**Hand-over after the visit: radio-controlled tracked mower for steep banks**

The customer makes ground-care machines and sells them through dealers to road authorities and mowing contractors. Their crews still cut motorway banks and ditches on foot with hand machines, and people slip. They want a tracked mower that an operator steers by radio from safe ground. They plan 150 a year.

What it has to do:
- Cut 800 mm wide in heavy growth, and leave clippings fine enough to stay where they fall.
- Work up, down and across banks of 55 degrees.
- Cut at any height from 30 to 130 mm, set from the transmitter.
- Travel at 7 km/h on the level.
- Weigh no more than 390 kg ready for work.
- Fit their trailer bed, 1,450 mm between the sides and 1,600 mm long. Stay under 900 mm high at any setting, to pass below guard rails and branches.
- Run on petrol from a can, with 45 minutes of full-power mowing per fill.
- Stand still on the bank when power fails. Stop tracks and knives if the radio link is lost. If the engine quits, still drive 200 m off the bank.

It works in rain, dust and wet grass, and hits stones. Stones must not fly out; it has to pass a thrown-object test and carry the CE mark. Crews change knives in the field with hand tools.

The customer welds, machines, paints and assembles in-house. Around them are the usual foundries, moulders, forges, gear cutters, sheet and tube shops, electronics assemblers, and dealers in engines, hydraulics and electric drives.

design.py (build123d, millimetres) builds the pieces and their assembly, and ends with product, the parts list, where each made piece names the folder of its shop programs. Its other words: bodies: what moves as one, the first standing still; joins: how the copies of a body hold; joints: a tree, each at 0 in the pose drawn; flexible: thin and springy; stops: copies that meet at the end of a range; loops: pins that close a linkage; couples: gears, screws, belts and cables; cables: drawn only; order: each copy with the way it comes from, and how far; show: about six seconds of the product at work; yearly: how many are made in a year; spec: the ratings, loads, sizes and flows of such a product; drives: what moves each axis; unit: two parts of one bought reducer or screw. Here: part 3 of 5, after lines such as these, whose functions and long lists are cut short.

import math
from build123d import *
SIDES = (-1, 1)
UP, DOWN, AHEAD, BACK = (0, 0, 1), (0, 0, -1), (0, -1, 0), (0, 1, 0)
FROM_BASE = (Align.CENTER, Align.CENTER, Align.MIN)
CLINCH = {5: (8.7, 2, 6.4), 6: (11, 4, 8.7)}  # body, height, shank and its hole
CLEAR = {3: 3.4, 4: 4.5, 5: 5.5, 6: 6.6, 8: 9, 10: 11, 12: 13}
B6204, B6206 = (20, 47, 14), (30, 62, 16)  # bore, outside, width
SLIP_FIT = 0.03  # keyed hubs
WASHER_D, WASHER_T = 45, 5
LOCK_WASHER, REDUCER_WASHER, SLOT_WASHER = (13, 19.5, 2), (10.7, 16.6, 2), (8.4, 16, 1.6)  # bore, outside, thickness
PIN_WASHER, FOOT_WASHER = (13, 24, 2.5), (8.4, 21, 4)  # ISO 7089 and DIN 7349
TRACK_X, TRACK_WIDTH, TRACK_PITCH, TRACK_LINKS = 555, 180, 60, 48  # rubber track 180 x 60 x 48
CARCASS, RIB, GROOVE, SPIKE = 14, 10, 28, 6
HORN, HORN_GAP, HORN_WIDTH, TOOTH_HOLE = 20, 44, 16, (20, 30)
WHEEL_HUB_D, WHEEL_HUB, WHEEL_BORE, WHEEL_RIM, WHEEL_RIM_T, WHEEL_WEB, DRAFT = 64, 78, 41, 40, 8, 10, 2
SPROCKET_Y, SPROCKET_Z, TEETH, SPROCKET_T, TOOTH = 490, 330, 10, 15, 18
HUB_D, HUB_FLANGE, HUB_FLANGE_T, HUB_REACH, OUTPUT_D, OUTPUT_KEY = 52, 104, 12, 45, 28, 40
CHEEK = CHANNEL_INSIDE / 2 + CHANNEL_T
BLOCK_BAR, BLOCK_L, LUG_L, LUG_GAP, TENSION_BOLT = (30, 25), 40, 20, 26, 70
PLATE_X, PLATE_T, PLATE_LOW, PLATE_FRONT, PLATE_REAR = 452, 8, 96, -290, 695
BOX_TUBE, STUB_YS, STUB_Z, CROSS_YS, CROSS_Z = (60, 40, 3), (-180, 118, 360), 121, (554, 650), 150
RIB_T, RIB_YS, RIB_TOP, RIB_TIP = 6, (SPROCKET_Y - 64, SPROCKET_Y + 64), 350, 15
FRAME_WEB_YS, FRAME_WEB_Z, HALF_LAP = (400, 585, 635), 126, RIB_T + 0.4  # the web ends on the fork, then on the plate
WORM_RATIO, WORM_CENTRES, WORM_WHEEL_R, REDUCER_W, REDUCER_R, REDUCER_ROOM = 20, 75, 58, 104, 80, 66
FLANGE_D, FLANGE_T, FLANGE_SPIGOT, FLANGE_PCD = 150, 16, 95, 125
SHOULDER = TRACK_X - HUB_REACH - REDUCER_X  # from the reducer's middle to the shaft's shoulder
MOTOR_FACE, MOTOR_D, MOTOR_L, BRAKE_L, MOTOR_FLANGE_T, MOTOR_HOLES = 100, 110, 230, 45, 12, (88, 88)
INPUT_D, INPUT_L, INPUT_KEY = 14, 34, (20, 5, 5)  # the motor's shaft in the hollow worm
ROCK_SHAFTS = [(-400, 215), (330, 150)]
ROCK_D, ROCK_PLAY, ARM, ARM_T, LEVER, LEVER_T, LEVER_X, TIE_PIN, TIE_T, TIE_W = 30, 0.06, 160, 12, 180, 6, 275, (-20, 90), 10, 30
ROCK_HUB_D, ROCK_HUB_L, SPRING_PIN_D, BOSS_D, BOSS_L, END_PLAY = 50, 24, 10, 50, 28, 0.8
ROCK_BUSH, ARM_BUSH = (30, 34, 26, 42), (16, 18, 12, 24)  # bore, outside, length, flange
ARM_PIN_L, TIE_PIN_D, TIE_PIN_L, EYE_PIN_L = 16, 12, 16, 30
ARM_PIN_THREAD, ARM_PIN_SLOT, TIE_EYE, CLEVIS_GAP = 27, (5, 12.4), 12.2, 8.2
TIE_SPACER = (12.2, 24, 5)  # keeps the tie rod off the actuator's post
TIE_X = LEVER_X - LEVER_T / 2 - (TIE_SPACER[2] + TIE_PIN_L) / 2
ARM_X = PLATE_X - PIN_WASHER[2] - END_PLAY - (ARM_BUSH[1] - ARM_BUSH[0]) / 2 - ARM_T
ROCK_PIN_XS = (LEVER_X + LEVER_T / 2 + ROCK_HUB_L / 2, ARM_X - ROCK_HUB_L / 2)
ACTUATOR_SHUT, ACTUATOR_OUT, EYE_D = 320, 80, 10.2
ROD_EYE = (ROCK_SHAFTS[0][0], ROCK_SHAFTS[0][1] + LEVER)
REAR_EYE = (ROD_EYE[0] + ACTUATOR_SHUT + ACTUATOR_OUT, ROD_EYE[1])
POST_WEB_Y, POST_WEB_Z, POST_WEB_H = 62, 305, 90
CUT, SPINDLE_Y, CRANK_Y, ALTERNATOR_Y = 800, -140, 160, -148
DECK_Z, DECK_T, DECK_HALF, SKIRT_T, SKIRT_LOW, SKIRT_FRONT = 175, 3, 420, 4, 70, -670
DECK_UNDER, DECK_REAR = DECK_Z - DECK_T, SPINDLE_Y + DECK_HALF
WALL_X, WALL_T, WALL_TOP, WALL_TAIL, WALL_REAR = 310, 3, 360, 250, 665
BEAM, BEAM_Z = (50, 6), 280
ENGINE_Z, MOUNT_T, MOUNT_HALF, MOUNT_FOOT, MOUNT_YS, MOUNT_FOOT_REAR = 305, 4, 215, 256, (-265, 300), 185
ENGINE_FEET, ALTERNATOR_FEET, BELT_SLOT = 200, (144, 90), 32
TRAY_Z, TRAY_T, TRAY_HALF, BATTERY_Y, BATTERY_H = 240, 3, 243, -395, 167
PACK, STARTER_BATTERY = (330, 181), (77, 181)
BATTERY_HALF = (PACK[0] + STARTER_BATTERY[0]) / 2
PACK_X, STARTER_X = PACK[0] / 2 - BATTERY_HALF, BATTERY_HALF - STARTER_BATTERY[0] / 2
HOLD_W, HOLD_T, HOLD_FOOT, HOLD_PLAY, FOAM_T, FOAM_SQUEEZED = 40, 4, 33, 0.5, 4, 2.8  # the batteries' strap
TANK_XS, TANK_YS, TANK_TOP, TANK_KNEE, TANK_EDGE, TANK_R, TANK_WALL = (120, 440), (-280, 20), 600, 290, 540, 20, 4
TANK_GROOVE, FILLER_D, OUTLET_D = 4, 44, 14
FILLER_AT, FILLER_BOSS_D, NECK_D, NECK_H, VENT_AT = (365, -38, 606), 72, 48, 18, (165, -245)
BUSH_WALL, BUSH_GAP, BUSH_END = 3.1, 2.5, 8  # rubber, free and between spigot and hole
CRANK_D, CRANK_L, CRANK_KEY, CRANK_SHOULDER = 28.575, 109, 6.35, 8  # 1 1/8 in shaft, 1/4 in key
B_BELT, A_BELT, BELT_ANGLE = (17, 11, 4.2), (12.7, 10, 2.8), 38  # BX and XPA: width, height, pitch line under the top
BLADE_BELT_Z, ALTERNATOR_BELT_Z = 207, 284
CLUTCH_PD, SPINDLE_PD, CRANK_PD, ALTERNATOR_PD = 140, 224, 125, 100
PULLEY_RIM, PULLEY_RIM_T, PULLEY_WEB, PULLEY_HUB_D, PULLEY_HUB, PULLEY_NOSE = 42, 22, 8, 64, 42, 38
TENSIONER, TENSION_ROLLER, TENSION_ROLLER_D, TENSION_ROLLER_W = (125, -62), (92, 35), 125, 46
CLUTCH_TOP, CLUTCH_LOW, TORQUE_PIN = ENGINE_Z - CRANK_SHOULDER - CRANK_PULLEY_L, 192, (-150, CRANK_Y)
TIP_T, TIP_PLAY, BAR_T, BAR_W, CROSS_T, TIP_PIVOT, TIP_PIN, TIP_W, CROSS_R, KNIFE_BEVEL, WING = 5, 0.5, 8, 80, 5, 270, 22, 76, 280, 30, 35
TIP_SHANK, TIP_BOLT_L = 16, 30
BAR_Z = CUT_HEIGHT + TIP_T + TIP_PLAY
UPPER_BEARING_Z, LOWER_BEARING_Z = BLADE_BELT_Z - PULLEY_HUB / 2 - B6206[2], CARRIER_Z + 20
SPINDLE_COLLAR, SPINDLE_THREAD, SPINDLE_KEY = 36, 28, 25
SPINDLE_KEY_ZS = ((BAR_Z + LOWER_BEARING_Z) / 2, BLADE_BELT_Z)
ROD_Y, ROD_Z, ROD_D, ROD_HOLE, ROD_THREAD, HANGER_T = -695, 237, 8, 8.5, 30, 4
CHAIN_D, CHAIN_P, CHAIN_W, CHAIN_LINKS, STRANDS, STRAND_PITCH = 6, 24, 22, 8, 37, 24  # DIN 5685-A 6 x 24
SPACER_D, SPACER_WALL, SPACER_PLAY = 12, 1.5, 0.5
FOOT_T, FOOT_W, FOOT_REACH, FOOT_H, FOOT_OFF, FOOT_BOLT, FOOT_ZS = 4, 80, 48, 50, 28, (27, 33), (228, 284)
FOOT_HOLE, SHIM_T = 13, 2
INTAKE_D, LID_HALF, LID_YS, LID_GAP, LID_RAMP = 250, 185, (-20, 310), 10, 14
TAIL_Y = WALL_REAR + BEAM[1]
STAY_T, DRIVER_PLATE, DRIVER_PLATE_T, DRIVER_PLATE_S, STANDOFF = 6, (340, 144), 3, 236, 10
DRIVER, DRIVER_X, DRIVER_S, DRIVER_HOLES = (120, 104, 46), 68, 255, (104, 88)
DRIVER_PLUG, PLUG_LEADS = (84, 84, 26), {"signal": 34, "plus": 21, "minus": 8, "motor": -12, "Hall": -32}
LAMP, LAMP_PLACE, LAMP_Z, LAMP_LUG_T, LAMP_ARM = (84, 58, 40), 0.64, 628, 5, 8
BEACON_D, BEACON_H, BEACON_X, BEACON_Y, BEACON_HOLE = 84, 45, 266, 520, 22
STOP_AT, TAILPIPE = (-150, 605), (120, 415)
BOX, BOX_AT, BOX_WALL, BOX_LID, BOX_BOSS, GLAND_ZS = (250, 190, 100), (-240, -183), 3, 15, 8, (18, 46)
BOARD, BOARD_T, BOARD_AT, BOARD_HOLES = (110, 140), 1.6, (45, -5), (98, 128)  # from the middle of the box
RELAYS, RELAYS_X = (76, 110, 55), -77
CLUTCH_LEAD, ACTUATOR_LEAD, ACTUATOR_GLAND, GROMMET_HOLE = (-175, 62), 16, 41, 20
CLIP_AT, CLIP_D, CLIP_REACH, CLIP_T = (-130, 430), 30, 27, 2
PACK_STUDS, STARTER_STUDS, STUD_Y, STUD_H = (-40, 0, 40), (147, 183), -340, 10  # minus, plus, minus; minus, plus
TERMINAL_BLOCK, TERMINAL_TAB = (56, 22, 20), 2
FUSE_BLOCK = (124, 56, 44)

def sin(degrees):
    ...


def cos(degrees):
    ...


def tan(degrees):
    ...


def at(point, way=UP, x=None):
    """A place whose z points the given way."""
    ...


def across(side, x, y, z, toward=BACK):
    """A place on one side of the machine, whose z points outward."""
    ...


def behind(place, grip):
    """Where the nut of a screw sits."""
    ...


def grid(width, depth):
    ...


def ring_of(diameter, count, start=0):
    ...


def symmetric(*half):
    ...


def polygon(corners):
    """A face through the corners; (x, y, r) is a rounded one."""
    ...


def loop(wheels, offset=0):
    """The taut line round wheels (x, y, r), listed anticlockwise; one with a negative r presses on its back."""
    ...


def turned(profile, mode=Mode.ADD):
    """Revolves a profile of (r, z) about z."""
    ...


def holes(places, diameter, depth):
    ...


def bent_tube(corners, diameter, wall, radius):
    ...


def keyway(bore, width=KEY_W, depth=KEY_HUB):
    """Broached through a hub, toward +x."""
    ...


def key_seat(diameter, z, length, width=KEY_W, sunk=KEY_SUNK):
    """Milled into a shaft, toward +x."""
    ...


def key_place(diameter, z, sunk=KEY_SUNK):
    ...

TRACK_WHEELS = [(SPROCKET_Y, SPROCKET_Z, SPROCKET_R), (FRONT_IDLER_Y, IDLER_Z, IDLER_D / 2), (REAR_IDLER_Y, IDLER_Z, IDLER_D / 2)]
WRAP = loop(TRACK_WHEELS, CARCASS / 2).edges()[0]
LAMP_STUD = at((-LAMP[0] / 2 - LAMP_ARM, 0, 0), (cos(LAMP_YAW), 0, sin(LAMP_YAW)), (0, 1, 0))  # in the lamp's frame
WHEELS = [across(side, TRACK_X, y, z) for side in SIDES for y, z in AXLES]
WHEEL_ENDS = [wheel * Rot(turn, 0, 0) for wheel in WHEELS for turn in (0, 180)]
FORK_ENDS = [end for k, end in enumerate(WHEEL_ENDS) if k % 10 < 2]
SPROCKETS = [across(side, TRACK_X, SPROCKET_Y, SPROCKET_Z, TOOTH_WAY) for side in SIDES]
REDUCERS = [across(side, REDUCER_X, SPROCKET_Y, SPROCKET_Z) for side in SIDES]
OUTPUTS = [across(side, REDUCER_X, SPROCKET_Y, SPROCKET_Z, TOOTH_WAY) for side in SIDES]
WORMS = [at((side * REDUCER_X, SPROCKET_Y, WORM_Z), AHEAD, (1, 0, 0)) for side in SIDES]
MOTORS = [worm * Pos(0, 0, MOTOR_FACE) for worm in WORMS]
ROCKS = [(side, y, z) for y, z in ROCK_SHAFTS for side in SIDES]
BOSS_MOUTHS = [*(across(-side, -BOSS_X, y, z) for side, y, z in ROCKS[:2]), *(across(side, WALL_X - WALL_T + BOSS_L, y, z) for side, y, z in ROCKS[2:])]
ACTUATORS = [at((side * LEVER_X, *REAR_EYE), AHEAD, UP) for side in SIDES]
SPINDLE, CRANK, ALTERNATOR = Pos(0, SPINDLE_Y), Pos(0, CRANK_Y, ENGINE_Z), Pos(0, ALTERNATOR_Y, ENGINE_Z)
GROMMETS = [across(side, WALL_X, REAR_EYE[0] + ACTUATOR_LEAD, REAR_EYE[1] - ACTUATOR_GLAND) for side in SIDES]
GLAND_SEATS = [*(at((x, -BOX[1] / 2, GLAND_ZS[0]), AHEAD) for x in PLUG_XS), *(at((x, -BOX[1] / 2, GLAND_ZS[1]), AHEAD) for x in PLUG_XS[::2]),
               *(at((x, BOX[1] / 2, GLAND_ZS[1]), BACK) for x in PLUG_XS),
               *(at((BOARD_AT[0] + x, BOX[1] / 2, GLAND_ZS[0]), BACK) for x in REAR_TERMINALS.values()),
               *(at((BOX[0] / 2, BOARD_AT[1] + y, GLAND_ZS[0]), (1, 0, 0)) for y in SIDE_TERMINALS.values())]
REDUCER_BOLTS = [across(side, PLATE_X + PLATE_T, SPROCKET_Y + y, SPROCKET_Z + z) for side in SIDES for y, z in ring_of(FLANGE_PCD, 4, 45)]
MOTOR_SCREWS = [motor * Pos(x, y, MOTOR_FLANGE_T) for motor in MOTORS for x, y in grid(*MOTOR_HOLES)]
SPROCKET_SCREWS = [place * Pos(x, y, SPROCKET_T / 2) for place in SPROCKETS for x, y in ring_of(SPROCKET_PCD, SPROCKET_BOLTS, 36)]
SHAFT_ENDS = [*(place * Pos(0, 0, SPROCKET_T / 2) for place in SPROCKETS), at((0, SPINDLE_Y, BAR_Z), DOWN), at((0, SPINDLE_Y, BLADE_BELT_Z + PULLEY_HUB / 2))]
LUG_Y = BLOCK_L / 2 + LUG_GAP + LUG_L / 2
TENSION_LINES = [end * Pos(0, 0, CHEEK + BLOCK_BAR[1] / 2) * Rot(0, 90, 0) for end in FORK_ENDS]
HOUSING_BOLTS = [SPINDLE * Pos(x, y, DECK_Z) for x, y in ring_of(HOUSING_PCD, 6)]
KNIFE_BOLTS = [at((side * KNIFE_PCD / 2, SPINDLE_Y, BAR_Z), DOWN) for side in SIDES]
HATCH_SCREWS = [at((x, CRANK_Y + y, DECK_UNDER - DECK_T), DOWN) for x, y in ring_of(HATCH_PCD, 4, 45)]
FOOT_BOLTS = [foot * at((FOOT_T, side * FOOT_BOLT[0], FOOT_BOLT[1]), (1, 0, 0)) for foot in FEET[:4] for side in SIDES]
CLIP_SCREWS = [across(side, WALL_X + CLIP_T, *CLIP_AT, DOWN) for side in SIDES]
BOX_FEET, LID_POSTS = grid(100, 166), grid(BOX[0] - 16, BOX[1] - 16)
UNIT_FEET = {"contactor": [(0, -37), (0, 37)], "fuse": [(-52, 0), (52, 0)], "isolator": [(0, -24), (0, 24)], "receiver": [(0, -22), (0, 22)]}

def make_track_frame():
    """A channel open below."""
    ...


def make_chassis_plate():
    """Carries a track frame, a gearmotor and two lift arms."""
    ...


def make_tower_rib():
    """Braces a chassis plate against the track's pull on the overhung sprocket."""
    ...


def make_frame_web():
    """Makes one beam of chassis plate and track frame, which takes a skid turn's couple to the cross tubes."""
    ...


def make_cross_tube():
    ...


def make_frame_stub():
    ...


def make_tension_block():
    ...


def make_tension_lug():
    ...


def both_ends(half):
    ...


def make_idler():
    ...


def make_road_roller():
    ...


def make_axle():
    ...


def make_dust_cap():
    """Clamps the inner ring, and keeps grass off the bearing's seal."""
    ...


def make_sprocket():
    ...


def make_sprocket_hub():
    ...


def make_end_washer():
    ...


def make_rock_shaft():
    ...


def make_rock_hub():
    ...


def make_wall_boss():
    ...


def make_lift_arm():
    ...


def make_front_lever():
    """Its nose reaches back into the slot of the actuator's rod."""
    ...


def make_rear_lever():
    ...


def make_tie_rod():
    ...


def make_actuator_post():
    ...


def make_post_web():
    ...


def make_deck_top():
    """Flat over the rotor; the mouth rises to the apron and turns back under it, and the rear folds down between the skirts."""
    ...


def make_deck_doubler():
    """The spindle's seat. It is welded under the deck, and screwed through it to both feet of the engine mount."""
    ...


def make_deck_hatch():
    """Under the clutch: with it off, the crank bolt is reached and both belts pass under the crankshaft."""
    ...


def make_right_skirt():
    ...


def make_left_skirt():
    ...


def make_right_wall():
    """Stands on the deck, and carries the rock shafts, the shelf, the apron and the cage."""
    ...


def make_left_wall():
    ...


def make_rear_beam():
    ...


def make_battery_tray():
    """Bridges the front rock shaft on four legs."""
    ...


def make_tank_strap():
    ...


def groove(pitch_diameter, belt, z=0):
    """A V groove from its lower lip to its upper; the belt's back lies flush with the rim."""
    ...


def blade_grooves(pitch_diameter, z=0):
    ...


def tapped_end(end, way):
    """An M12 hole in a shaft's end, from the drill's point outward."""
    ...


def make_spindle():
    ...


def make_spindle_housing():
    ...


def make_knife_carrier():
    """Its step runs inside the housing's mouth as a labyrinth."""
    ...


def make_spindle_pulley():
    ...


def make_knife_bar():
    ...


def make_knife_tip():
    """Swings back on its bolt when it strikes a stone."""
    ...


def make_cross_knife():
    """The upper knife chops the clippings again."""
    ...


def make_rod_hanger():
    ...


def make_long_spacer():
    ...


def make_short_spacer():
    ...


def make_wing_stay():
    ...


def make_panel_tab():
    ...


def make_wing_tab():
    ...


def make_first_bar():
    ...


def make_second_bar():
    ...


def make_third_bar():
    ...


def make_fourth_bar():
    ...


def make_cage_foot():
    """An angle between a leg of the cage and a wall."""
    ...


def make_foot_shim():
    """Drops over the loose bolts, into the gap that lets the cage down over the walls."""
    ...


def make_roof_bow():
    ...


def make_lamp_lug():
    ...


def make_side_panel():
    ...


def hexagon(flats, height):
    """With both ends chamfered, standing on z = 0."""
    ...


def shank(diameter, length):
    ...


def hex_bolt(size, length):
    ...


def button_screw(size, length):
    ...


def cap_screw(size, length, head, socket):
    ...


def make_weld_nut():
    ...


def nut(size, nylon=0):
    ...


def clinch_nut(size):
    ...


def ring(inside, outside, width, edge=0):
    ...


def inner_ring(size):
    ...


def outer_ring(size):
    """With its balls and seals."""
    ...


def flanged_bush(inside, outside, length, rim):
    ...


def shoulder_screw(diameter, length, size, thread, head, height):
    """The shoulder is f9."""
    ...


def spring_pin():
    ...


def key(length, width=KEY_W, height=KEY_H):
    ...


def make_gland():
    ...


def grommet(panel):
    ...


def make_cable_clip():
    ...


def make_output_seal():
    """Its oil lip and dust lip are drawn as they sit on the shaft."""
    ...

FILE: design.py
def make_chain_strand():
    """Hangs from the inside of its first link."""
    r = (CHAIN_W - CHAIN_D) / 2
    side = (CHAIN_P + CHAIN_D) / 2 - r
    with BuildPart() as link:
        with BuildLine(Plane.YZ):
            Line((-r, -side), (-r, side))
            ThreePointArc((-r, side), (0, side + r), (r, side))
            Line((r, side), (r, -side))
            ThreePointArc((r, -side), (0, -side - r), (-r, -side))
        with BuildSketch(Plane.XY.offset(-side)):
            with Locations((0, -r)):
                Circle(CHAIN_D / 2)
        sweep()
    return Part([Location((0, 0, -CHAIN_P / 2 - k * (CHAIN_P - 0.02)), (0, 0, 90 * (k % 2))) * link.part.solid() for k in range(CHAIN_LINKS)])


def v_belt(wheels, belt, ribs=(0,), band=0):
    """A band, if it has one, runs 1 mm clear of the pulleys' rims."""
    width, height, pitch = belt
    path, low = loop(wheels), width / 2 - height * tan(BELT_ANGLE / 2)
    plane = Plane(path @ 0, (path % 0).cross(Vector(UP)), path % 0)
    flank = [(pitch + 1, width / 2)] * bool(band) + [(pitch, width / 2), (pitch - height, low)]
    back = [(pitch + band, ribs[-1] + width / 2), (pitch + band, ribs[0] - width / 2)] * bool(band)
    with BuildPart() as part:
        sweep(plane * polygon([(r, rib + z) for rib in ribs for r, z in both_ends(flank)[::-1]] + back), path)
    return part.part


def make_track():
    """Two rows of cross ribs outside, each with a steel spike; guide horns, and holes for the sprocket, between the steel cores."""
    path = loop(TRACK_WHEELS, CARCASS / 2)
    pitch, skin = path.length / TRACK_LINKS, CARCASS / 2

    def stations(start):
        shares = [(WRAP.length / 2 + (k + start) * pitch) / path.length % 1 for k in range(TRACK_LINKS)]
        return [at(path @ s, (path % s).cross(Vector(UP)), path % s) for s in shares]

    with BuildPart() as rib:
        with BuildSketch(Plane.XZ.offset(-GROOVE / 2)):
            add(polygon(symmetric((17, skin - 3), (7, skin + RIB - 0.25))))
        extrude(amount=-(TRACK_WIDTH - GROOVE) / 2)
        split(bisect_by=Plane((0, TRACK_WIDTH / 2, skin + 4), z_dir=(0, -2, -1)))
        with Locations((0, (GROOVE + TRACK_WIDTH) / 4, skin + RIB - 2)):
            Cone(5, 2, SPIKE + 1.75, align=FROM_BASE)
    with BuildPart() as horn:
        with BuildSketch(Plane.XZ.offset(-HORN_GAP / 2)):
            add(polygon(symmetric((13, 2 - skin), (6, -skin - HORN))))
        extrude(amount=-HORN_WIDTH)
    with BuildPart() as track:
        with BuildSketch():
            add(Face(loop(TRACK_WHEELS, CARCASS), [loop(TRACK_WHEELS)]))
        extrude(amount=TRACK_WIDTH / 2, both=True)
        with Locations(*(core * Rot(0, 0, turn) for core in stations(0.5) for turn in (0, 180))):
            add([rib.part, horn.part])
        with Locations(*stations(0)):
            Box(*TOOTH_HOLE[::-1], 2 * CARCASS, mode=Mode.SUBTRACT)
    return track.part


# ================================================================ bought units
WORM_BEARING, OUTPUT_BEARING = (25, 52, 16), (35, 62, 18)
WORM_BEARING_ZS, OUTPUT_BEARING_ZS = (-58, 42), (-REDUCER_W / 2, SHOULDER - 30)
MOTOR_BEARING_ZS, STATOR_Z, STATOR_L, INPUT_KEY_Z = (2, MOTOR_L - 16), 30, 160, -INPUT_L / 2 - 2


def make_reducer_housing():
    """The wheel's axis is x; the worm lies above it along y."""
    worm = Plane((0, 0, WORM_CENTRES), (1, 0, 0), AHEAD)
    with BuildPart() as housing:
        with BuildSketch(Plane.YZ):
            Circle(REDUCER_R)
        extrude(amount=REDUCER_W / 2, both=True)
        with BuildSketch(worm.offset(-76)):
            RectangleRounded(76, 76, 24)
        extrude(amount=76 + MOTOR_FACE)
        with BuildSketch(worm.offset(MOTOR_FACE)):
            RectangleRounded(MOTOR_D, MOTOR_D, 14)
        extrude(amount=-MOTOR_FLANGE_T)
        holes([Location(worm) * Pos(x, y, MOTOR_FACE) for x, y in grid(*MOTOR_HOLES)], 8, MOTOR_FLANGE_T)
        with Locations((0, 0, WORM_CENTRES + 38)):
            with GridLocations(11, 0, 3, 1):
                Box(4, 130, 14)  # cooling ribs
        holes([at((0, 0, 0), (1, 0, 0))], 2 * REDUCER_ROOM, REDUCER_W)
        with BuildSketch(worm.offset(-68)):
            Circle(WORM_BEARING[1] / 2)
        extrude(amount=68 + MOTOR_FACE, mode=Mode.SUBTRACT)
    return housing.part


def make_reducer_flange():
    face, seat = REDUCER_W / 2, OUTPUT_BEARING[1] / 2
    with BuildPart() as part:
        turned([(26, face - 10), (REDUCER_ROOM, face - 10), (REDUCER_ROOM, face), (FLANGE_D / 2, face), (FLANGE_D / 2, face + FLANGE_T), (FLANGE_SPIGOT / 2, face + FLANGE_T),
                (FLANGE_SPIGOT / 2, face + FLANGE_T + 10), (39, SHOULDER - 3), (seat, SHOULDER - 3), (seat, OUTPUT_BEARING_ZS[1]), (26, OUTPUT_BEARING_ZS[1])])
        with Locations(*((x, y, face + FLANGE_T) for x, y in ring_of(FLANGE_PCD, 4, 45))):
            Hole(10 / 2, FLANGE_T)
    return part.part


def make_reducer_cover():
    face, seat = -REDUCER_W / 2, OUTPUT_BEARING[1] / 2
    with BuildPart() as cover:
        turned([(0, face - 6), (FLANGE_D / 2, face - 6, 2), (FLANGE_D / 2, face), (REDUCER_ROOM, face), (REDUCER_ROOM, face + 10), (seat + 8, face + 10),
                (seat + 6, face + 18), (seat, face + 18), (seat, face), (24, face), (24, face - 2), (0, face - 2)])
    return cover.part


def make_output_shaft():
    journal, end, low = OUTPUT_BEARING[0] / 2 - 0.03, SHOULDER + HUB_REACH + SPROCKET_T / 2 - 1.5, OUTPUT_BEARING_ZS[0]
    seat = (OUTPUT_D - SLIP_FIT) / 2
    with BuildPart() as shaft:
        turned([(0, low), (journal, low), (journal, low + 18.1), (20, low + 18.1), (20, OUTPUT_BEARING_ZS[1] - 0.1), (journal, OUTPUT_BEARING_ZS[1] - 0.1),
                (journal, SHOULDER), (seat, SHOULDER), (seat, end - 1), (seat - 1, end), *tapped_end(end, -1)[::-1]])
        key_seat(OUTPUT_D, SHOULDER + 25, OUTPUT_KEY)
    return shaft.part


def make_worm_wheel():
    """Its 40 teeth are not drawn"""
    with BuildPart() as part:
        turned(both_ends([(20, 20), (30, 20), (30, 7), (44, 7), (46, 13), (WORM_WHEEL_R - 1, 13), (WORM_WHEEL_R, 11)]))
    return part.part


def make_worm():
    """Hourglass worm with two starts, which are not drawn"""
    journal, throat = WORM_BEARING[0] / 2 - 0.03, WORM_CENTRES - WORM_WHEEL_R - 0.5
    with BuildPart() as worm:
        with BuildSketch(Plane.XZ):
            with BuildLine():
                Polyline((24.8, 30), (24.8, 34), (15, 34), (15, 41.9), (journal, 41.9), (journal, MOTOR_FACE - 4), (0, MOTOR_FACE - 4), (0, -60),
                         (journal, -60), (journal, -41.9), (15, -41.9), (15, -34), (24.8, -34), (24.8, -30))
                ThreePointArc((24.8, -30), (throat, 0), (24.8, 30))
            make_face()
        revolve(axis=Axis.Z)
        holes([(0, 0, MOTOR_FACE)], INPUT_D, INPUT_L + 2)
        with Locations((0, 0, MOTOR_FACE)):
            Box(INPUT_D / 2 + 2.3, INPUT_KEY[1], INPUT_L, align=(Align.MIN, Align.CENTER, Align.MAX), mode=Mode.SUBTRACT)
    return worm.part


def make_motor_housing():
    seat, pilot = B6204[1] / 2, WORM_BEARING[1] / 2 - 0.02
    with BuildPart() as housing:
        with BuildSketch():
            RectangleRounded(MOTOR_D, MOTOR_D, 14)
            Circle(48, mode=Mode.SUBTRACT)
            with Locations(*grid(*MOTOR_HOLES)):
                Circle(CLEAR[8] / 2, mode=Mode.SUBTRACT)
        extrude(amount=MOTOR_FLANGE_T)
        turned([(12, -3), (pilot - 0.5, -3), (pilot, -2.5), (pilot, 0), (50, 0), (50, MOTOR_L - 12), (MOTOR_D / 2, MOTOR_L - 12), (MOTOR_D / 2, MOTOR_L), (12, MOTOR_L),
                (12, MOTOR_L - 2), (seat, MOTOR_L - 2), (seat, MOTOR_L - 16), (46, MOTOR_L - 16), (46, 16), (seat, 16), (seat, 2), (12, 2)])
        with Locations((0, 0, 12)):
            with PolarLocations(52, 20, 9):
                Box(5, 4, MOTOR_L - 24, align=FROM_BASE)
        with Locations((0, -65, MOTOR_L - 30)):
            Box(56, 34, 50)  # terminal box
    return housing.part


def make_motor_stator():
    with BuildPart() as stator:
        turned([(28, 0), (31, 0), (31, -10, 4), (43, -10, 4), (43, 0), (46, 0), (46, STATOR_L), (43, STATOR_L), (43, STATOR_L + 10, 4),
                (31, STATOR_L + 10, 4), (31, STATOR_L), (28, STATOR_L)])
    return stator.part


def make_motor_rotor():
    shaft, seat, end = B6204[0] / 2 - 0.03, (INPUT_D - SLIP_FIT) / 2, MOTOR_L + 12
    with BuildPart() as rotor:
        turned([(0, -INPUT_L), (seat - 0.5, -INPUT_L), (seat, 0.5 - INPUT_L), (seat, -4), (shaft, -4), (shaft, STATOR_Z), (27.2, STATOR_Z), (27.2, STATOR_Z + STATOR_L),
                (shaft, STATOR_Z + STATOR_L), (shaft, end - 7), (38, end - 7), (38, end), (0, end)])  # ends in the brake's disc
        key_seat(INPUT_D, INPUT_KEY_Z, *INPUT_KEY[:2], 3)
    return rotor.part


def make_motor_brake():
    with BuildPart() as brake:
        turned([(12, 0), (51.5, 0), (51.5, BRAKE_L, 4), (0, BRAKE_L), (0, 12.2), (40, 12.2), (40, 4.8), (12, 4.8)])
    return brake.part


def make_actuator_housing():
    """Rear eye at the origin, rod toward +z, motor at -x."""
    low, gear, top = 18, 45, ACTUATOR_SHUT - 22
    with BuildPart() as housing:
        with BuildSketch(Plane.XY.offset(low)):
            with Locations((-23, 0)):
                SlotCenterToCenter(46, 52)
        extrude(amount=gear)
        fillet(housing.edges().group_by(Axis.Z)[0] + housing.edges().group_by(Axis.Z)[-1], 2.5)
        Box(28, 28, low, align=FROM_BASE)
        Cylinder(14, 28, rotation=(90, 0, 0))
        holes([at((0, 0, 0), BACK)], EYE_D, 28)
        with Locations((0, 0, -2)):
            Box(56, CLEVIS_GAP, 28, mode=Mode.SUBTRACT)
        with Locations((-ACTUATOR_GLAND, 0, low - 11)):
            Cylinder(5, 11, align=FROM_BASE)
        turned([(12.65, low + gear), (19, low + gear), (19, top - 14), (20.5, top - 14), (20.5, top), (12.65, top)])
    return housing.part


def make_actuator_motor():
    with BuildPart() as motor:
        with Locations((-46, 0, 63)):
            Cylinder(21, 92, align=FROM_BASE)
        fillet(motor.edges().group_by(Axis.Z)[-1], 3)
    return motor.part


def make_actuator_rod():
    with BuildPart() as rod:
        turned([(0, 63), (12.5, 63), (12.5, ACTUATOR_SHUT + 10.5), (10.5, ACTUATOR_SHUT + 12.5), (0, ACTUATOR_SHUT + 12.5)])
        holes([at((0, 0, ACTUATOR_SHUT), BACK)], EYE_D, 25)
        with Locations((0, 0, ACTUATOR_SHUT)):
            Box(50, CLEVIS_GAP, 28, mode=Mode.SUBTRACT)
    return rod.part


ENGINE_BANKS = [Plane((0, 0, 135), (cos(side * 45), -sin(side * 45), 0), (sin(side * 45), cos(side * 45), 0)) for side in SIDES]
CRANK_JOURNAL, CRANKCASE_H, SHROUD_H, ENGINE_H = 38, 215, 325, 360
SERVO, SERVO_AT = (60, 40, 36), (0, 243, CRANKCASE_H + 15)


def make_engine_block():
    """Origin on the crankshaft, in the mounting face; the cylinders point to the rear."""
    with BuildPart() as block:
        with BuildSketch():
            RectangleRounded(ENGINE_FEET + 56, ENGINE_FEET + 56, 36)
        extrude(amount=55)
        Cylinder(135, CRANKCASE_H, align=FROM_BASE)
        for bank in ENGINE_BANKS:
            with BuildSketch(bank.offset(110)):
                RectangleRounded(96, 112, 22)
            extrude(amount=165)
            with BuildSketch(*(bank.offset(142 + 13 * k) for k in range(8))):
                RectangleRounded(126, 150, 16)
            extrude(amount=4)
        with Locations((0, -65, 185)):
            Box(300, 36, 36)  # harness plug at the left, fuel pump at the right
        with Locations(at((-120, 20, 95), (-1, 0, 0))):
            Cylinder(38, 85, align=FROM_BASE)  # oil filter
        Hole(CRANK_JOURNAL / 2 + 0.05)
        holes(grid(ENGINE_FEET, ENGINE_FEET), 10, 28)
    return block.part


def make_engine_shroud():
    with BuildPart() as shroud:
        with BuildSketch(Plane.XY.offset(CRANKCASE_H)):
            add(Face(loop([(0, 0, 185), (150, 150, 65), (-150, 150, 65)])))
        extrude(amount=SHROUD_H - CRANKCASE_H)
        fillet(shroud.edges().group_by(Axis.Z)[-1], 30)
        with BuildSketch(Plane.XY.offset(CRANKCASE_H + 15)):
            with Locations((0, 205)):
                RectangleRounded(230, 130, 30)  # air cleaner over the carburettor
        extrude(amount=ENGINE_H - CRANKCASE_H - 25)
        turned([(0, CRANKCASE_H), (132, CRANKCASE_H), (132, SHROUD_H - 20), (95, SHROUD_H - 10), (95, SHROUD_H), (0, SHROUD_H)], Mode.SUBTRACT)
    return shroud.part


def make_throttle_servo():
    """Under the air cleaner, on the carburettor's throttle shaft."""
    with BuildPart() as servo:
        with Locations(SERVO_AT):
            Box(*SERVO, align=(Align.CENTER, Align.CENTER, Align.MAX))
        fillet(servo.edges().filter_by(Axis.Z), 5)
    return servo.part


def make_crankshaft():
    """With flywheel, fan and the rotating grass screen."""
    seat, journal = (CRANK_D - SLIP_FIT) / 2, CRANK_JOURNAL / 2
    with BuildPart() as crank:
        turned([(0, 35 - CRANK_L), (5.555, 35 - CRANK_L), (5.555, -CRANK_L), (seat - 1, -CRANK_L), (seat, 1 - CRANK_L), (seat, -CRANK_SHOULDER), (journal, -CRANK_SHOULDER),
                (journal, CRANKCASE_H + 0.2), (30, CRANKCASE_H + 0.2), (30, CRANKCASE_H + 6), (122, CRANKCASE_H + 6), (122, SHROUD_H - 30), (88, SHROUD_H - 20),
                (88, SHROUD_H + 3), (108, SHROUD_H + 3), (108, SHROUD_H + 12), (60, ENGINE_H, 60), (0, ENGINE_H)])
        key_seat(CRANK_D, -58, 90, CRANK_KEY, 3.5)
    return crank.part


def make_starter():
    with BuildPart() as starter:
        with Locations((172, 0, 70)):
            Cylinder(37, CRANKCASE_H - 70, align=FROM_BASE)
            with Locations((-7, -40, 20)):
                Box(64, 24, 40, align=FROM_BASE)  # solenoid
    return starter.part


def make_silencer():
    y, z = 345, TAILPIPE[1] - ENGINE_Z
    with BuildPart() as silencer:
        with Locations((0, y, z)):
            Cylinder(60, 430, rotation=(0, 90, 0))
        fillet(silencer.edges().filter_by(GeomType.CIRCLE), 14)
        for side, bank in zip(SIDES, ENGINE_BANKS):
            port = bank.from_local_coords((0, 0, 257)) + bank.x_dir * -side * 48
            knee = port + bank.x_dir * -side * 45
            bent_tube([port, knee, (knee.X, y - 30, z)], 30, 0, 32)
        with Locations(at((TAILPIPE[0], y, z), BACK)):
            Cylinder(19, TAIL_Y + 22 - CRANK_Y - y, align=FROM_BASE)
        holes([at((TAILPIPE[0], TAIL_Y + 22 - CRANK_Y, z), BACK)], 34, 80)
    return silencer.part


def make_clutch_field():
    """The coil stands still; its tab lies loosely round the torque pin."""
    with BuildPart() as field:
        turned([(24.1, 247), (76, 247), (76, CLUTCH_TOP - 2), (24.1, CLUTCH_TOP - 2)])
        with BuildSketch(Plane.XY.offset(CLUTCH_TOP - 6)):
            with Locations((TORQUE_PIN[0] / 2 - 42, 0)):
                RectangleRounded(-TORQUE_PIN[0] - 50, 36, 8)
            with Locations((TORQUE_PIN[0], 0)):
                SlotOverall(18, 10.4, mode=Mode.SUBTRACT)
        extrude(amount=4)
    return field.part


def make_clutch_rotor():
    with BuildPart() as rotor:
        turned([(CRANK_D / 2, CLUTCH_LOW), (20, CLUTCH_LOW), (20, 234), (79, 234), (79, 246.8), (24, 246.8), (24, CLUTCH_TOP - 1.9), (30, CLUTCH_TOP - 1.9),
                (30, CLUTCH_TOP), (CRANK_D / 2, CLUTCH_TOP)])
        keyway(CRANK_D, CRANK_KEY)
    return rotor.part


def make_clutch_pulley():
    rim, low, high = CLUTCH_PD / 2 + B_BELT[2], BLADE_BELT_Z - PULLEY_RIM / 2, BLADE_BELT_Z + PULLEY_RIM / 2
    with BuildPart() as pulley:
        turned([(20, CLUTCH_LOW + 3), (50, CLUTCH_LOW + 3), (54, low), (rim, low), *blade_grooves(CLUTCH_PD, BLADE_BELT_Z), (rim, high), (78, high), (78, 234), (20, 234)])
    return pulley.part


def make_crank_bolt():
    with BuildPart() as bolt:
        hexagon(15.9, 11)
        Cylinder(19.5, 4, align=FROM_BASE)
        shank(11.11, 32)
    return bolt.part


def make_alternator_housing():
    with BuildPart() as housing:
        turned([(11.05, 0), (95, 0), (95, 22), (88, 22), (88, 105), (95, 105), (95, 125, 8), (0, 125), (0, 119), (11.05, 119), (11.05, 106), (84, 106), (84, 21), (11.05, 21)])
        with Locations((0, 0, 22)):
            with PolarLocations(90.5, 28):
                Box(7, 5, 83, align=FROM_BASE)
        with Locations((110, 0, 70)):
            Box(46, 80, 70)  # rectifier and regulator
        holes(grid(*ALTERNATOR_FEET), 8, 19)
    return housing.part

def make_alternator_stator():
    return ring(112, 168, 70, 3)


def make_alternator_rotor():
    z, rim = ALTERNATOR_BELT_Z - ENGINE_Z, ALTERNATOR_PD / 2 + A_BELT[2]
    with BuildPart() as rotor:
        turned([(0, z - 20), (14, z - 20), (14, z - 10), (rim, z - 10), *groove(ALTERNATOR_PD, A_BELT, z), (rim, z + 10), (11, z + 10), (11, 21.2), (20, 21.2), (20, 30),
                (55, 30), (55, 98), (20, 98), (20, 105.8), (11, 105.8), (11, 118), (0, 118)])
    return rotor.part


def make_tensioner_arm():
    """Rubber cords in its body press the roller on the belt, and damp blows from the knives."""
    top, low, end = ENGINE_Z - MOUNT_T, BLADE_BELT_Z + TENSION_ROLLER_W / 2 + 3, BLADE_BELT_Z - TENSION_ROLLER_W / 2 - 0.2
    with BuildPart() as arm:
        with BuildSketch(Plane.XY.offset(low)):
            add(Face(loop([(*TENSIONER, 29), (*TENSION_ROLLER, 15)])))
        extrude(amount=7)
        with Locations((*TENSIONER, low + 7)):
            Cylinder(26, top - low - 7, align=FROM_BASE)
        holes([(*TENSIONER, top)], 10, 28)
        with Locations((*TENSION_ROLLER, end)):
            Cylinder(8.5, low - end, align=FROM_BASE)
            Cylinder(12, 5, rotation=(180, 0, 0), align=FROM_BASE)
        with Locations((*TENSION_ROLLER, low)):
            Cylinder(12, 2.8, rotation=(180, 0, 0), align=FROM_BASE)
    return arm.part


def battery(size, middle, studs):
    with BuildPart() as cells:
        Box(*size, BATTERY_H, align=FROM_BASE)
        fillet(cells.edges().filter_by(Axis.Z), 8)
        chamfer(cells.edges().group_by(Axis.Z)[0] + cells.edges().group_by(Axis.Z)[-1], 3)
        with Locations(*((x - middle, STUD_Y - BATTERY_Y, BATTERY_H) for x in studs)):
            Cylinder(9, STUD_H, align=FROM_BASE)
    return cells.part


def make_traction_battery():
    return battery(PACK, PACK_X, PACK_STUDS)


STARTER_POSTS = [(x - STARTER_X, STUD_Y - BATTERY_Y) for x in STARTER_STUDS]


def make_starter_battery():
    case = battery(STARTER_BATTERY, STARTER_X, STARTER_STUDS)
    with BuildPart() as cells:
        add(case)
        holes([(x, y, BATTERY_H + STUD_H) for x, y in STARTER_POSTS], 6, STUD_H)
    return cells.part


def make_terminal_block():
    """Its two tabs lie on the starter battery's posts; origin between them."""
    posts, (width, depth, height) = [(side * (STARTER_STUDS[1] - STARTER_STUDS[0]) / 2, 0) for side in SIDES], TERMINAL_BLOCK
    with BuildPart() as block:
        with Locations((0, -10 - depth / 2, 5)):
            Box(width, depth, height)
        with Locations(*((x, -2) for x, _ in posts)):
            Box(16, 20, TERMINAL_TAB, align=FROM_BASE)
        holes(posts, CLEAR[6], TERMINAL_TAB)
    return block.part


def make_battery_foam():
    with BuildPart() as foam:
        Box(2 * (BATTERY_HALF - HOLD_T), HOLD_W, FOAM_T, align=FROM_BASE)
    return foam.part


def make_motor_driver():
    with BuildPart() as driver:
        Box(*DRIVER[:2], 5, align=FROM_BASE)
        Box(DRIVER[0] - 32, *DRIVER[1:], align=FROM_BASE)
        fillet(driver.edges().filter_by(Axis.Z), 4)
        with Locations((0, 0, 5)):
            with GridLocations(0, 9, 1, 8):
                Box(DRIVER[0], 3, DRIVER[2] - 15, align=FROM_BASE)
        holes(grid(*DRIVER_HOLES), CLEAR[5], 5)
    return driver.part


def make_driver_plug():
    """Takes all five leads of a driver, which leave it sideways."""
    with BuildPart() as plug:
        with Locations((0, 0, DRIVER[2])):
            Box(*DRIVER_PLUG, align=FROM_BASE)
        fillet(plug.edges().filter_by(Axis.X).group_by(Axis.Z)[-1], 3)
        with Locations((0, 0, DRIVER[2] + DRIVER_PLUG[2])):
            Box(14, DRIVER_PLUG[1] - 20, 4, align=FROM_BASE)  # locking lever
    return plug.part


def make_control_box():
    height, posts = BOX[2] - BOX_LID, [(x + BOARD_AT[0], y + BOARD_AT[1]) for x, y in grid(*BOARD_HOLES)]
    ears = [(RELAYS_X, side * (RELAYS[1] / 2 + 7)) for side in SIDES]
    with BuildPart() as box:
        with BuildSketch():
            RectangleRounded(*BOX[:2], 8)
        extrude(amount=height)
        with BuildSketch(Plane.XY.offset(BOX_WALL)):
            RectangleRounded(BOX[0] - 2 * BOX_WALL, BOX[1] - 2 * BOX_WALL, 5)
            with Locations(*LID_POSTS):
                Circle(6, mode=Mode.SUBTRACT)
        extrude(amount=height, mode=Mode.SUBTRACT)
        with Locations(*((x, y, BOX_WALL) for x, y in posts + ears + BOX_FEET)):
            Cylinder(4.5, BOX_BOSS, align=FROM_BASE)
        holes([(x, y, BOX_WALL + BOX_BOSS) for x, y in posts], 3, BOX_BOSS)
        holes([(x, y, BOX_WALL + BOX_BOSS) for x, y in ears], 4, BOX_BOSS)
        holes([(x, y, height) for x, y in LID_POSTS], 4, 14)
        holes(BOX_FEET, 5, 9.5)
        holes(GLAND_SEATS, 16, BOX_WALL)
    return box.part


def make_control_box_lid():
    with BuildPart() as lid:
        with BuildSketch():
            RectangleRounded(*BOX[:2], 8)
        extrude(amount=BOX_LID)
        fillet(lid.edges().group_by(Axis.Z)[-1], 2)
        with BuildSketch():
            RectangleRounded(BOX[0] - 2 * BOX_WALL, BOX[1] - 2 * BOX_WALL, 5)
            with Locations(*LID_POSTS):
                Circle(6, mode=Mode.SUBTRACT)
        extrude(amount=BOX_LID - BOX_WALL, mode=Mode.SUBTRACT)
        holes(LID_POSTS, CLEAR[4], BOX_LID)
    return lid.part


def make_relay_block():
    with BuildPart() as block:
        Box(*RELAYS[:2], RELAYS[2] - 12, align=FROM_BASE)
        Box(20, RELAYS[1] + 28, 3, align=FROM_BASE)
        with GridLocations(34, 34, 2, 3):
            Box(28, 28, RELAYS[2], align=FROM_BASE)
        holes([(0, side * (RELAYS[1] / 2 + 7)) for side in SIDES], CLEAR[4], 3)
    return block.part


def make_contactor():
    with BuildPart() as contactor:
        Box(30, 90, 12, align=FROM_BASE)
        Box(60, 60, 68, align=FROM_BASE)
        fillet(contactor.edges().filter_by(Axis.Z), 6)
        holes(UNIT_FEET["contactor"], 5, 10)
    return contactor.part


def make_fuse_holder():
    with BuildPart() as holder:
        Box(*FUSE_BLOCK, align=FROM_BASE)
        fillet(holder.edges().group_by(Axis.Z)[-1], 5)
        holes(UNIT_FEET["fuse"], 5, 10)
    return holder.part


def make_isolator():
    with BuildPart() as isolator:
        Box(60, 64, 50, align=FROM_BASE)
        fillet(isolator.edges().filter_by(Axis.Z), 6)
        Cylinder(22, 58, align=FROM_BASE)
        Box(44, 10, 74, align=FROM_BASE)
        holes(UNIT_FEET["isolator"], 5, 10)
    return isolator.part


def make_receiver():
    """Its aerial stands out between the shoulder bars."""
    with BuildPart() as receiver:
        Box(40, 64, 28, align=FROM_BASE)
        fillet(receiver.edges().filter_by(Axis.Z), 5)
        turned([(0, 28), (7, 28), (7, 60), (5, 64), (4, 225, 3.5), (0, 225)])
        holes(UNIT_FEET["receiver"], 5, 10)
    return receiver.part


def tank_bush(spigot):
    """Its bore is drawn free; the spigot squeezes the wall by a fifth."""
    hole, inner = spigot / 2 + BUSH_GAP, -TANK_WALL - 0.3
    with BuildPart() as bush:
        turned([(hole - BUSH_WALL, BUSH_GAP), (hole + 3.5, BUSH_GAP), (hole + 3.5, 0), (hole, 0), (hole, inner), (hole + 0.8, inner),
                (hole - 1, -BUSH_END), (hole - BUSH_WALL, -BUSH_END)])
    return bush.part


def barb(spigot):
    """Snaps behind its bush."""
    r, end = spigot / 2, -BUSH_GAP - BUSH_END - 0.2
    return [(r - 0.8, end - 5), (r + 0.3, end), (r, end), (r, 0)]


def make_filler_neck():
    """Its flange is spin-welded onto the tank's boss."""
    spigot = FILLER_D / 2 - 0.1
    with BuildPart() as neck:
        turned([(19, -TANK_WALL), (spigot, -TANK_WALL), (spigot, 0), (27.5, 0), (27.5, 4), (NECK_D / 2, 4), (NECK_D / 2, NECK_H), (19, NECK_H)])
    return neck.part


def make_filler_cap():
    with BuildPart() as cap:
        turned([(NECK_D / 2, 6), (30, 6), (30, NECK_H + 8, 4), (0, NECK_H + 8), (0, 0), (9, 0), (9, NECK_H), (NECK_D / 2, NECK_H)])  # the valve hangs in the neck
        with Locations((0, 0, 6)):
            with PolarLocations(32, 12):
                Cylinder(4, NECK_H + 2, align=FROM_BASE, mode=Mode.SUBTRACT)
    return cap.part


def make_vent_valve():
    """Its spout points to +x. The float, which shuts it when fuel covers it, is not drawn"""
    with BuildPart() as valve:
        turned([(0, 11), (4.5, 11), (4.5, barb(OUTLET_D)[0][1]), *barb(OUTLET_D), (10, 0), (10, 14, 3), (0, 14)])
        with Locations(at((0, 0, 7), (1, 0, 0))):
            with Locations((0, 0, 6)):
                Cylinder(3, 18, align=FROM_BASE)
            Cylinder(1.5, 24, align=FROM_BASE, mode=Mode.SUBTRACT)
    return valve.part


def make_fuel_outlet():
    with BuildPart() as outlet:
        turned([(2.5, barb(OUTLET_D)[0][1]), *barb(OUTLET_D), (10, 0), (10, 4), (4, 4), (4, 22), (2.5, 22)])
    return outlet.part


def make_stop_body():
    with BuildPart() as body:
        turned([(0, -13), (11, -13), (11, 0), (14.75, 0), (14.75, 11, 1.2), (9.17, 11), (9.17, 5), (0, 5)])
    return body.part


def make_stop_head():
    with BuildPart() as head:
        turned([(0, 10), (9, 10), (9, 20), (20, 20, 1.5), (20, 39, 9.5), (0, 39)])
    return head.part


def make_stop_contacts():
    with BuildPart() as contacts:
        Box(29.5, 29.5, 6, align=FROM_BASE)
        Box(20, 38, 34, align=FROM_BASE)
    return contacts.part


# ================================================================ lamps
def make_work_lamp():
    """Shines along z, behind a guard; a stud on its side goes through the lug."""
    width, height, depth = LAMP
    with BuildPart() as lamp:
        with BuildSketch():
            RectangleRounded(width, height, 19)
        extrude(amount=depth / 2, both=True)
        chamfer(lamp.edges().group_by(Axis.Z)[0], 8)
        fillet(lamp.edges().group_by(Axis.Z)[-1], 2)
        with BuildSketch(Plane.XY.offset(depth / 2 - 9)):
            RectangleRounded(width - 14, height - 14, 12)
        extrude(amount=9, mode=Mode.SUBTRACT)
        with BuildSketch(Plane.XY.offset(depth / 2 - 3)):
            with GridLocations(0, 16, 1, 2):
                Rectangle(width - 8, 3.5)
            with GridLocations(36, 0, 2, 1):
                Rectangle(3.5, height - 8)
        extrude(amount=3)
        with Locations(LAMP_STUD):
            Cylinder(9, LAMP_ARM + 6, align=FROM_BASE)
            Cylinder(8 / 2, 18, rotation=(180, 0, 0), align=FROM_BASE)
    return lamp.part


def make_lamp_lens():
    with BuildPart() as lens:
        with BuildSketch(Plane.XY.offset(LAMP[2] / 2 - 9)):
            RectangleRounded(LAMP[0] - 14, LAMP[1] - 14, 12)
        extrude(amount=5.5)
    return lens.part


BEACON_BASE = 10


def make_beacon_base():
    with BuildPart() as base:
        Cylinder(BEACON_D / 2, BEACON_BASE, align=FROM_BASE)
        holes([(-BEACON_HOLE, side * BEACON_HOLE) for side in SIDES], 5, 9)
    return base.part


def make_beacon_dome():
    r = BEACON_D / 2
    with BuildPart() as dome:
        turned([(r - 3, BEACON_BASE), (r - 1, BEACON_BASE), (r - 3, BEACON_H, 16), (0, BEACON_H), (0, BEACON_H - 2), (r - 5, BEACON_H - 2, 14)])
    return dome.part


if __name__ == "__main__":
    plate, frame, stub, cross_tube = make_chassis_plate(), make_track_frame(), make_frame_stub(), make_cross_tube()
    idler, roller, axle, cap, track = make_idler(), make_road_roller(), make_axle(), make_dust_cap(), make_track()
    block, lug, sprocket, hub, washer = make_tension_block(), make_tension_lug(), make_sprocket(), make_sprocket_hub(), make_end_washer()
    reducer, reducer_flange, reducer_cover = make_reducer_housing(), make_reducer_flange(), make_reducer_cover()
    output, worm_wheel, worm, seal = make_output_shaft(), make_worm_wheel(), make_worm(), make_output_seal()
    motor, stator, rotor, brake, hall = make_motor_housing(), make_motor_stator(), make_motor_rotor(), make_motor_brake(), ring(50, 84, 1.6)
    output_bearing, worm_bearing, motor_bearing = ring(*OUTPUT_BEARING, 0.5), ring(*WORM_BEARING, 0.5), ring(*B6204, 0.5)
    small_inner, small_outer, large_inner, large_outer = inner_ring(B6204), outer_ring(B6204), inner_ring(B6206), outer_ring(B6206)
    shaft, rock_hub, boss, arm, tie = make_rock_shaft(), make_rock_hub(), make_wall_boss(), make_lift_arm(), make_tie_rod()
    front_lever, rear_lever, post, web = make_front_lever(), make_rear_lever(), make_actuator_post(), make_post_web()
    actuator, actuator_motor, actuator_rod = make_actuator_housing(), make_actuator_motor(), make_actuator_rod()
    rock_bush, arm_bush, pin = flanged_bush(*ROCK_BUSH), flanged_bush(*ARM_BUSH), spring_pin()
    arm_pin, blade_bolt = shoulder_screw(16, ARM_PIN_L, 12, ARM_PIN_THREAD, 24, 8), shoulder_screw(TIP_PIN, TIP_T + TIP_PLAY, TIP_SHANK, TIP_BOLT_L, 36, 4)
    tie_pin, eye_pin = shoulder_screw(TIE_PIN_D, TIE_PIN_L, 10, 16, 18, 9), shoulder_screw(10, EYE_PIN_L, 8, 13, 16, 7)
    tip, tank_strap, hanger, strand, wing_stay = make_knife_tip(), make_tank_strap(), make_rod_hanger(), make_chain_strand(), make_wing_stay()
    bars = make_first_bar(), make_second_bar(), make_third_bar(), make_fourth_bar()
    foot, bow, lamp_lug, side_panel, driver = make_cage_foot(), make_roof_bow(), make_lamp_lug(), make_side_panel(), make_motor_driver()
    lamp, lens, beacon, dome, gland = make_work_lamp(), make_lamp_lens(), make_beacon_base(), make_beacon_dome(), make_gland()
    bolt = {size: hex_bolt(*size) for size in ((8, 20), (8, 25), (8, 35), (10, 25), (10, 60), (10, TENSION_BOLT), (12, 25), (12, 30), (12, 50))}
    screw = {size: button_screw(*size) for size in ((3, 8), (4, 10), (4, 25), (5, 10), (5, 12), (6, 10), (6, 12), (6, 20), (8, 20), (8, 25))}
    nut10, nut12, lock8, lock16, clinch5, clinch6 = nut(10), nut(12), nut(8, 2.4), nut(16, 4.8), clinch_nut(5), clinch_nut(6)
    standoff, spacer, long_key, short_key = ring(6, CLINCH[6][2], STANDOFF), ring(CLEAR[6], 14, LID_GAP), key(OUTPUT_KEY), key(SPINDLE_KEY)
    motor_key, motor_screw, weld_nut = key(*INPUT_KEY), cap_screw(8, 25, 13, 6), make_weld_nut()
    lock_washer, wall_grommet, clip = ring(*LOCK_WASHER), grommet(WALL_T), make_cable_clip()
    rib, tab, tie_spacer, reducer_washer, slot_washer = make_tower_rib(), make_panel_tab(), ring(*TIE_SPACER), ring(*REDUCER_WASHER), ring(*SLOT_WASHER)
    frame_web, pin_washer, foot_washer, shim, wing_tab = make_frame_web(), ring(*PIN_WASHER), ring(*FOOT_WASHER), make_foot_shim(), make_wing_tab()
    long_spacer, short_spacer, plug, bush = make_long_spacer(), make_short_spacer(), make_driver_plug(), tank_bush(OUTLET_D)
    spacer_z = ROD_Z + ROD_D / 2 + SPACER_WALL - SPACER_D / 2
    foot_backs = [behind(place, WALL_T + 2 * (FOOT_T + SHIM_T)) for place in FOOT_BOLTS[4:]]
    tie_way = Vector(0, *ROCK_SHAFTS[1]) - Vector(0, *ROCK_SHAFTS[0])
    tie_pins = [across(-side, LEVER_T / 2 - LEVER_X, y + TIE_PIN[0], z + TIE_PIN[1]) for side, y, z in ROCKS]
    eye_pins = [across(side, LEVER_X - EYE_PIN_L / 2, *eye) for eye in (ROD_EYE, REAR_EYE) for side in SIDES]
    arm_pins = [across(-side, -PLATE_X, y + ARM, z) for side, y, z in ROCKS]
    spindle_bearings = [SPINDLE * Pos(0, 0, z) for z in (LOWER_BEARING_Z, UPPER_BEARING_Z)]
    assembly = Compound(children=[
        *[across(1, side * (PLATE_X + PLATE_T / 2), 0, 0) * plate for side in SIDES],  # Chassis plate
        *[across(1, -PLATE_X, y, CROSS_Z, AHEAD) * cross_tube for y in CROSS_YS],  # Cross tube
        *[across(side, PLATE_X + PLATE_T, y, STUB_Z, (0, -side, 0)) * stub for side in SIDES for y in STUB_YS],  # Frame stub
        *[at((side * (PLATE_X + PLATE_T), y, 0), (0, -side, 0), (side, 0, 0)) * rib for side in SIDES for y in RIB_YS],  # Tower rib
        *[at((side * (PLATE_X + PLATE_T), 0, FRAME_WEB_Z), (0, 0, side), (side, 0, 0)) * frame_web for side in SIDES],  # Frame web
        *[Pos(side * TRACK_X, 0) * frame for side in SIDES],  # Track frame
        *[line * Pos(0, 0, LUG_Y) * lug for line in TENSION_LINES],  # Tension lug
        *[end * Pos(0, 0, CHEEK) * block for end in FORK_ENDS],  # Tension block
        *[line * Pos(0, 0, BLOCK_L / 2 + TENSION_BOLT) * bolt[10, TENSION_BOLT] for line in TENSION_LINES],  # Tension bolt
        *[line * Pos(0, 0, LUG_Y + LUG_L / 2) * nut10 for line in TENSION_LINES],  # Tension nut
        *[place * idler for k, place in enumerate(WHEELS) if k % 5 < 2],  # Idler
        *[place * roller for k, place in enumerate(WHEELS) if k % 5 >= 2],  # Road roller
        *[place * axle for place in WHEELS],  # Axle
        *[end * Pos(0, 0, WHEEL_HUB / 2 - B6204[2]) * small_inner for end in WHEEL_ENDS],  # Wheel bearing inner
        *[end * Pos(0, 0, WHEEL_HUB / 2 - B6204[2]) * small_outer for end in WHEEL_ENDS],  # Wheel bearing outer
        *[end * Pos(0, 0, WHEEL_HUB / 2) * cap for end in WHEEL_ENDS],  # Dust cap
        *[end * Pos(0, 0, CHEEK + BLOCK_BAR[1]) * bolt[12, 50] for end in FORK_ENDS],  # Fork bolt
        *[end * Pos(0, 0, CHEEK) * bolt[12, 25] for k, end in enumerate(WHEEL_ENDS) if k % 10 >= 2],  # Axle bolt
        *[Pos(place.position) * reducer for place in REDUCERS],  # Reducer housing
        *[place * reducer_flange for place in REDUCERS],  # Reducer flange
        *[place * reducer_cover for place in REDUCERS],  # Reducer cover
        *[place * Pos(0, 0, z) * output_bearing for place in REDUCERS for z in OUTPUT_BEARING_ZS],  # Output bearing
        *[place * Pos(0, 0, SHOULDER - 10) * seal for place in REDUCERS],  # Output seal
        *[place * output for place in OUTPUTS],  # Output shaft
        *[place * worm_wheel for place in OUTPUTS],  # Worm wheel
        *[place * worm for place in WORMS],  # Worm
        *[place * Pos(0, 0, z) * worm_bearing for place in WORMS for z in WORM_BEARING_ZS],  # Worm bearing
        *[place * motor for place in MOTORS],  # Motor housing
        *[place * Pos(0, 0, STATOR_Z) * stator for place in MOTORS],  # Motor stator
        *[place * rotor for place in MOTORS],  # Motor rotor
        *[place * Pos(0, 0, z) * motor_bearing for place in MOTORS for z in MOTOR_BEARING_ZS],  # Motor bearing
        *[place * Pos(0, 0, MOTOR_BEARING_ZS[1] - 1.6) * hall for place in MOTORS],  # Hall board
        *[place * Pos(0, 0, MOTOR_L) * brake for place in MOTORS],  # Motor brake
        *[place * key_place(INPUT_D, INPUT_KEY_Z, 3) * motor_key for place in MOTORS],  # Motor key
        *[place * motor_screw for place in MOTOR_SCREWS],  # Motor screw
        *[place * reducer_washer for place in REDUCER_BOLTS],  # Reducer washer
        *[place * Pos(0, 0, REDUCER_WASHER[2]) * bolt[10, 25] for place in REDUCER_BOLTS],  # Reducer bolt
        *[place * key_place(OUTPUT_D, SHOULDER + 25) * long_key for place in OUTPUTS],  # Output key
        *[place * hub for place in SPROCKETS],  # Sprocket hub
        *[place * sprocket for place in SPROCKETS],  # Sprocket
        *[place * bolt[10, 25] for place in SPROCKET_SCREWS],  # Sprocket bolt
        *[place * washer for place in SHAFT_ENDS],  # End washer
        *[place * Pos(0, 0, WASHER_T) * lock_washer for place in SHAFT_ENDS],  # Lock washer
        *[place * Pos(0, 0, WASHER_T + LOCK_WASHER[2]) * bolt[12, 30] for place in SHAFT_ENDS],  # End bolt
        *[across(1, side * TRACK_X, 0, 0) * track for side in SIDES],  # Track

        make_deck_top(),  # Deck top-1
        make_deck_doubler(),  # Deck doubler-1
        make_left_skirt(),  # Left skirt-1
        make_right_skirt(),  # Right skirt-1
        make_left_wall(),  # Left wall-1
        make_right_wall(),  # Right wall-1
        Pos(0, WALL_REAR + BEAM[1] / 2, BEAM_Z) * make_rear_beam(),  # Rear beam-1
        make_battery_tray(),  # Battery tray-1
        *[behind(place, 0) * boss for place in BOSS_MOUTHS],  # Wall boss
        *[across(1, side * LEVER_X, 0, 0) * post for side in SIDES],  # Actuator post
        *[at((side * (LEVER_X + LEVER_T / 2), POST_WEB_Y, POST_WEB_Z), BACK, (side, 0, 0)) * web for side in SIDES],  # Post web
        *[place * wall_grommet for place in GROMMETS],  # Wall grommet
        *[place * Pos(0, 0, -CLIP_T) * clip for place in CLIP_SCREWS],  # Cable clip
        *[place * screw[6, 10] for place in CLIP_SCREWS],  # Clip screw
        *[behind(place, CLIP_T + WALL_T) * clinch6 for place in CLIP_SCREWS],  # Clip nut
        Pos(0, CRANK_Y, DECK_UNDER - DECK_T) * make_deck_hatch(),  # Deck hatch-1
        *[place * screw[6, 12] for place in HATCH_SCREWS],  # Hatch screw
        *[behind(place, 2 * DECK_T) * clinch6 for place in HATCH_SCREWS],  # Hatch nut

        *[place * rock_bush for place in BOSS_MOUTHS],  # Rock bush
        *[across(1, 0, y, z) * shaft for y, z in ROCK_SHAFTS],  # Rock shaft
        *[across(1, side * LEVER_X, y, z) * front_lever for side, y, z in ROCKS[:2]],  # Front lever
        *[across(1, side * LEVER_X, y, z) * rear_lever for side, y, z in ROCKS[2:]],  # Rear lever
        *[across(1, side * (ARM_X + ARM_T / 2), y, z) * arm for side, y, z in ROCKS],  # Lift arm
        *[across(-side, -LEVER_X - LEVER_T / 2 - ROCK_HUB_L, y, z) * rock_hub for side, y, z in ROCKS],  # Rock hub
        *[across(side, ARM_X - ROCK_HUB_L, y, z) * rock_hub for side, y, z in ROCKS],  # Rock hub
        *[Pos(side * x, y, z) * pin for x in ROCK_PIN_XS for side, y, z in ROCKS],  # Spring pin
        *[across(side, ARM_X + ARM_T, y + ARM, z) * arm_bush for side, y, z in ROCKS],  # Arm bush
        *[place * pin_washer for place in arm_pins],  # Arm shim
        *[place * Pos(0, 0, PIN_WASHER[2]) * arm_pin for place in arm_pins],  # Arm pin
        *[behind(place, PLATE_T) * pin_washer for place in arm_pins],  # Arm washer
        *[behind(place, PLATE_T + PIN_WASHER[2]) * nut12 for place in arm_pins],  # Arm nut
        *[at((side * TIE_X, y + TIE_PIN[0], z + TIE_PIN[1]), (1, 0, 0), tie_way) * tie for side, y, z in ROCKS[:2]],  # Tie rod
        *[place * tie_spacer for place in tie_pins],  # Tie spacer
        *[place * tie_pin for place in tie_pins],  # Tie pin
        *[behind(place, LEVER_T) * nut10 for place in tie_pins],  # Tie nut
        *[place * actuator for place in ACTUATORS],  # Actuator housing
        *[place * actuator_motor for place in ACTUATORS],  # Actuator motor
        *[place * Pos(0, 0, ACTUATOR_OUT) * actuator_rod for place in ACTUATORS],  # Actuator rod
        *[place * eye_pin for place in eye_pins],  # Eye pin
        *[behind(place, 0) * lock8 for place in eye_pins],  # Eye nut

        SPINDLE * make_spindle_housing(),  # Spindle housing-1
        SPINDLE * make_spindle(),  # Spindle-1
        *[place * large_inner for place in spindle_bearings],  # Spindle bearing inner
        *[place * large_outer for place in spindle_bearings],  # Spindle bearing outer
        *[place * bolt[8, 25] for place in HOUSING_BOLTS],  # Housing bolt
        *[SPINDLE * key_place(B6206[0], z) * short_key for z in SPINDLE_KEY_ZS],  # Spindle key
        SPINDLE * Pos(0, 0, BLADE_BELT_Z) * make_spindle_pulley(),  # Spindle pulley-1
        SPINDLE * make_knife_carrier(),  # Knife carrier-1
        SPINDLE * Pos(0, 0, BAR_Z + BAR_T) * make_cross_knife(),  # Cross knife-1
        SPINDLE * Pos(0, 0, BAR_Z) * make_knife_bar(),  # Knife bar-1
        *[place * bolt[12, 25] for place in KNIFE_BOLTS],  # Knife bolt
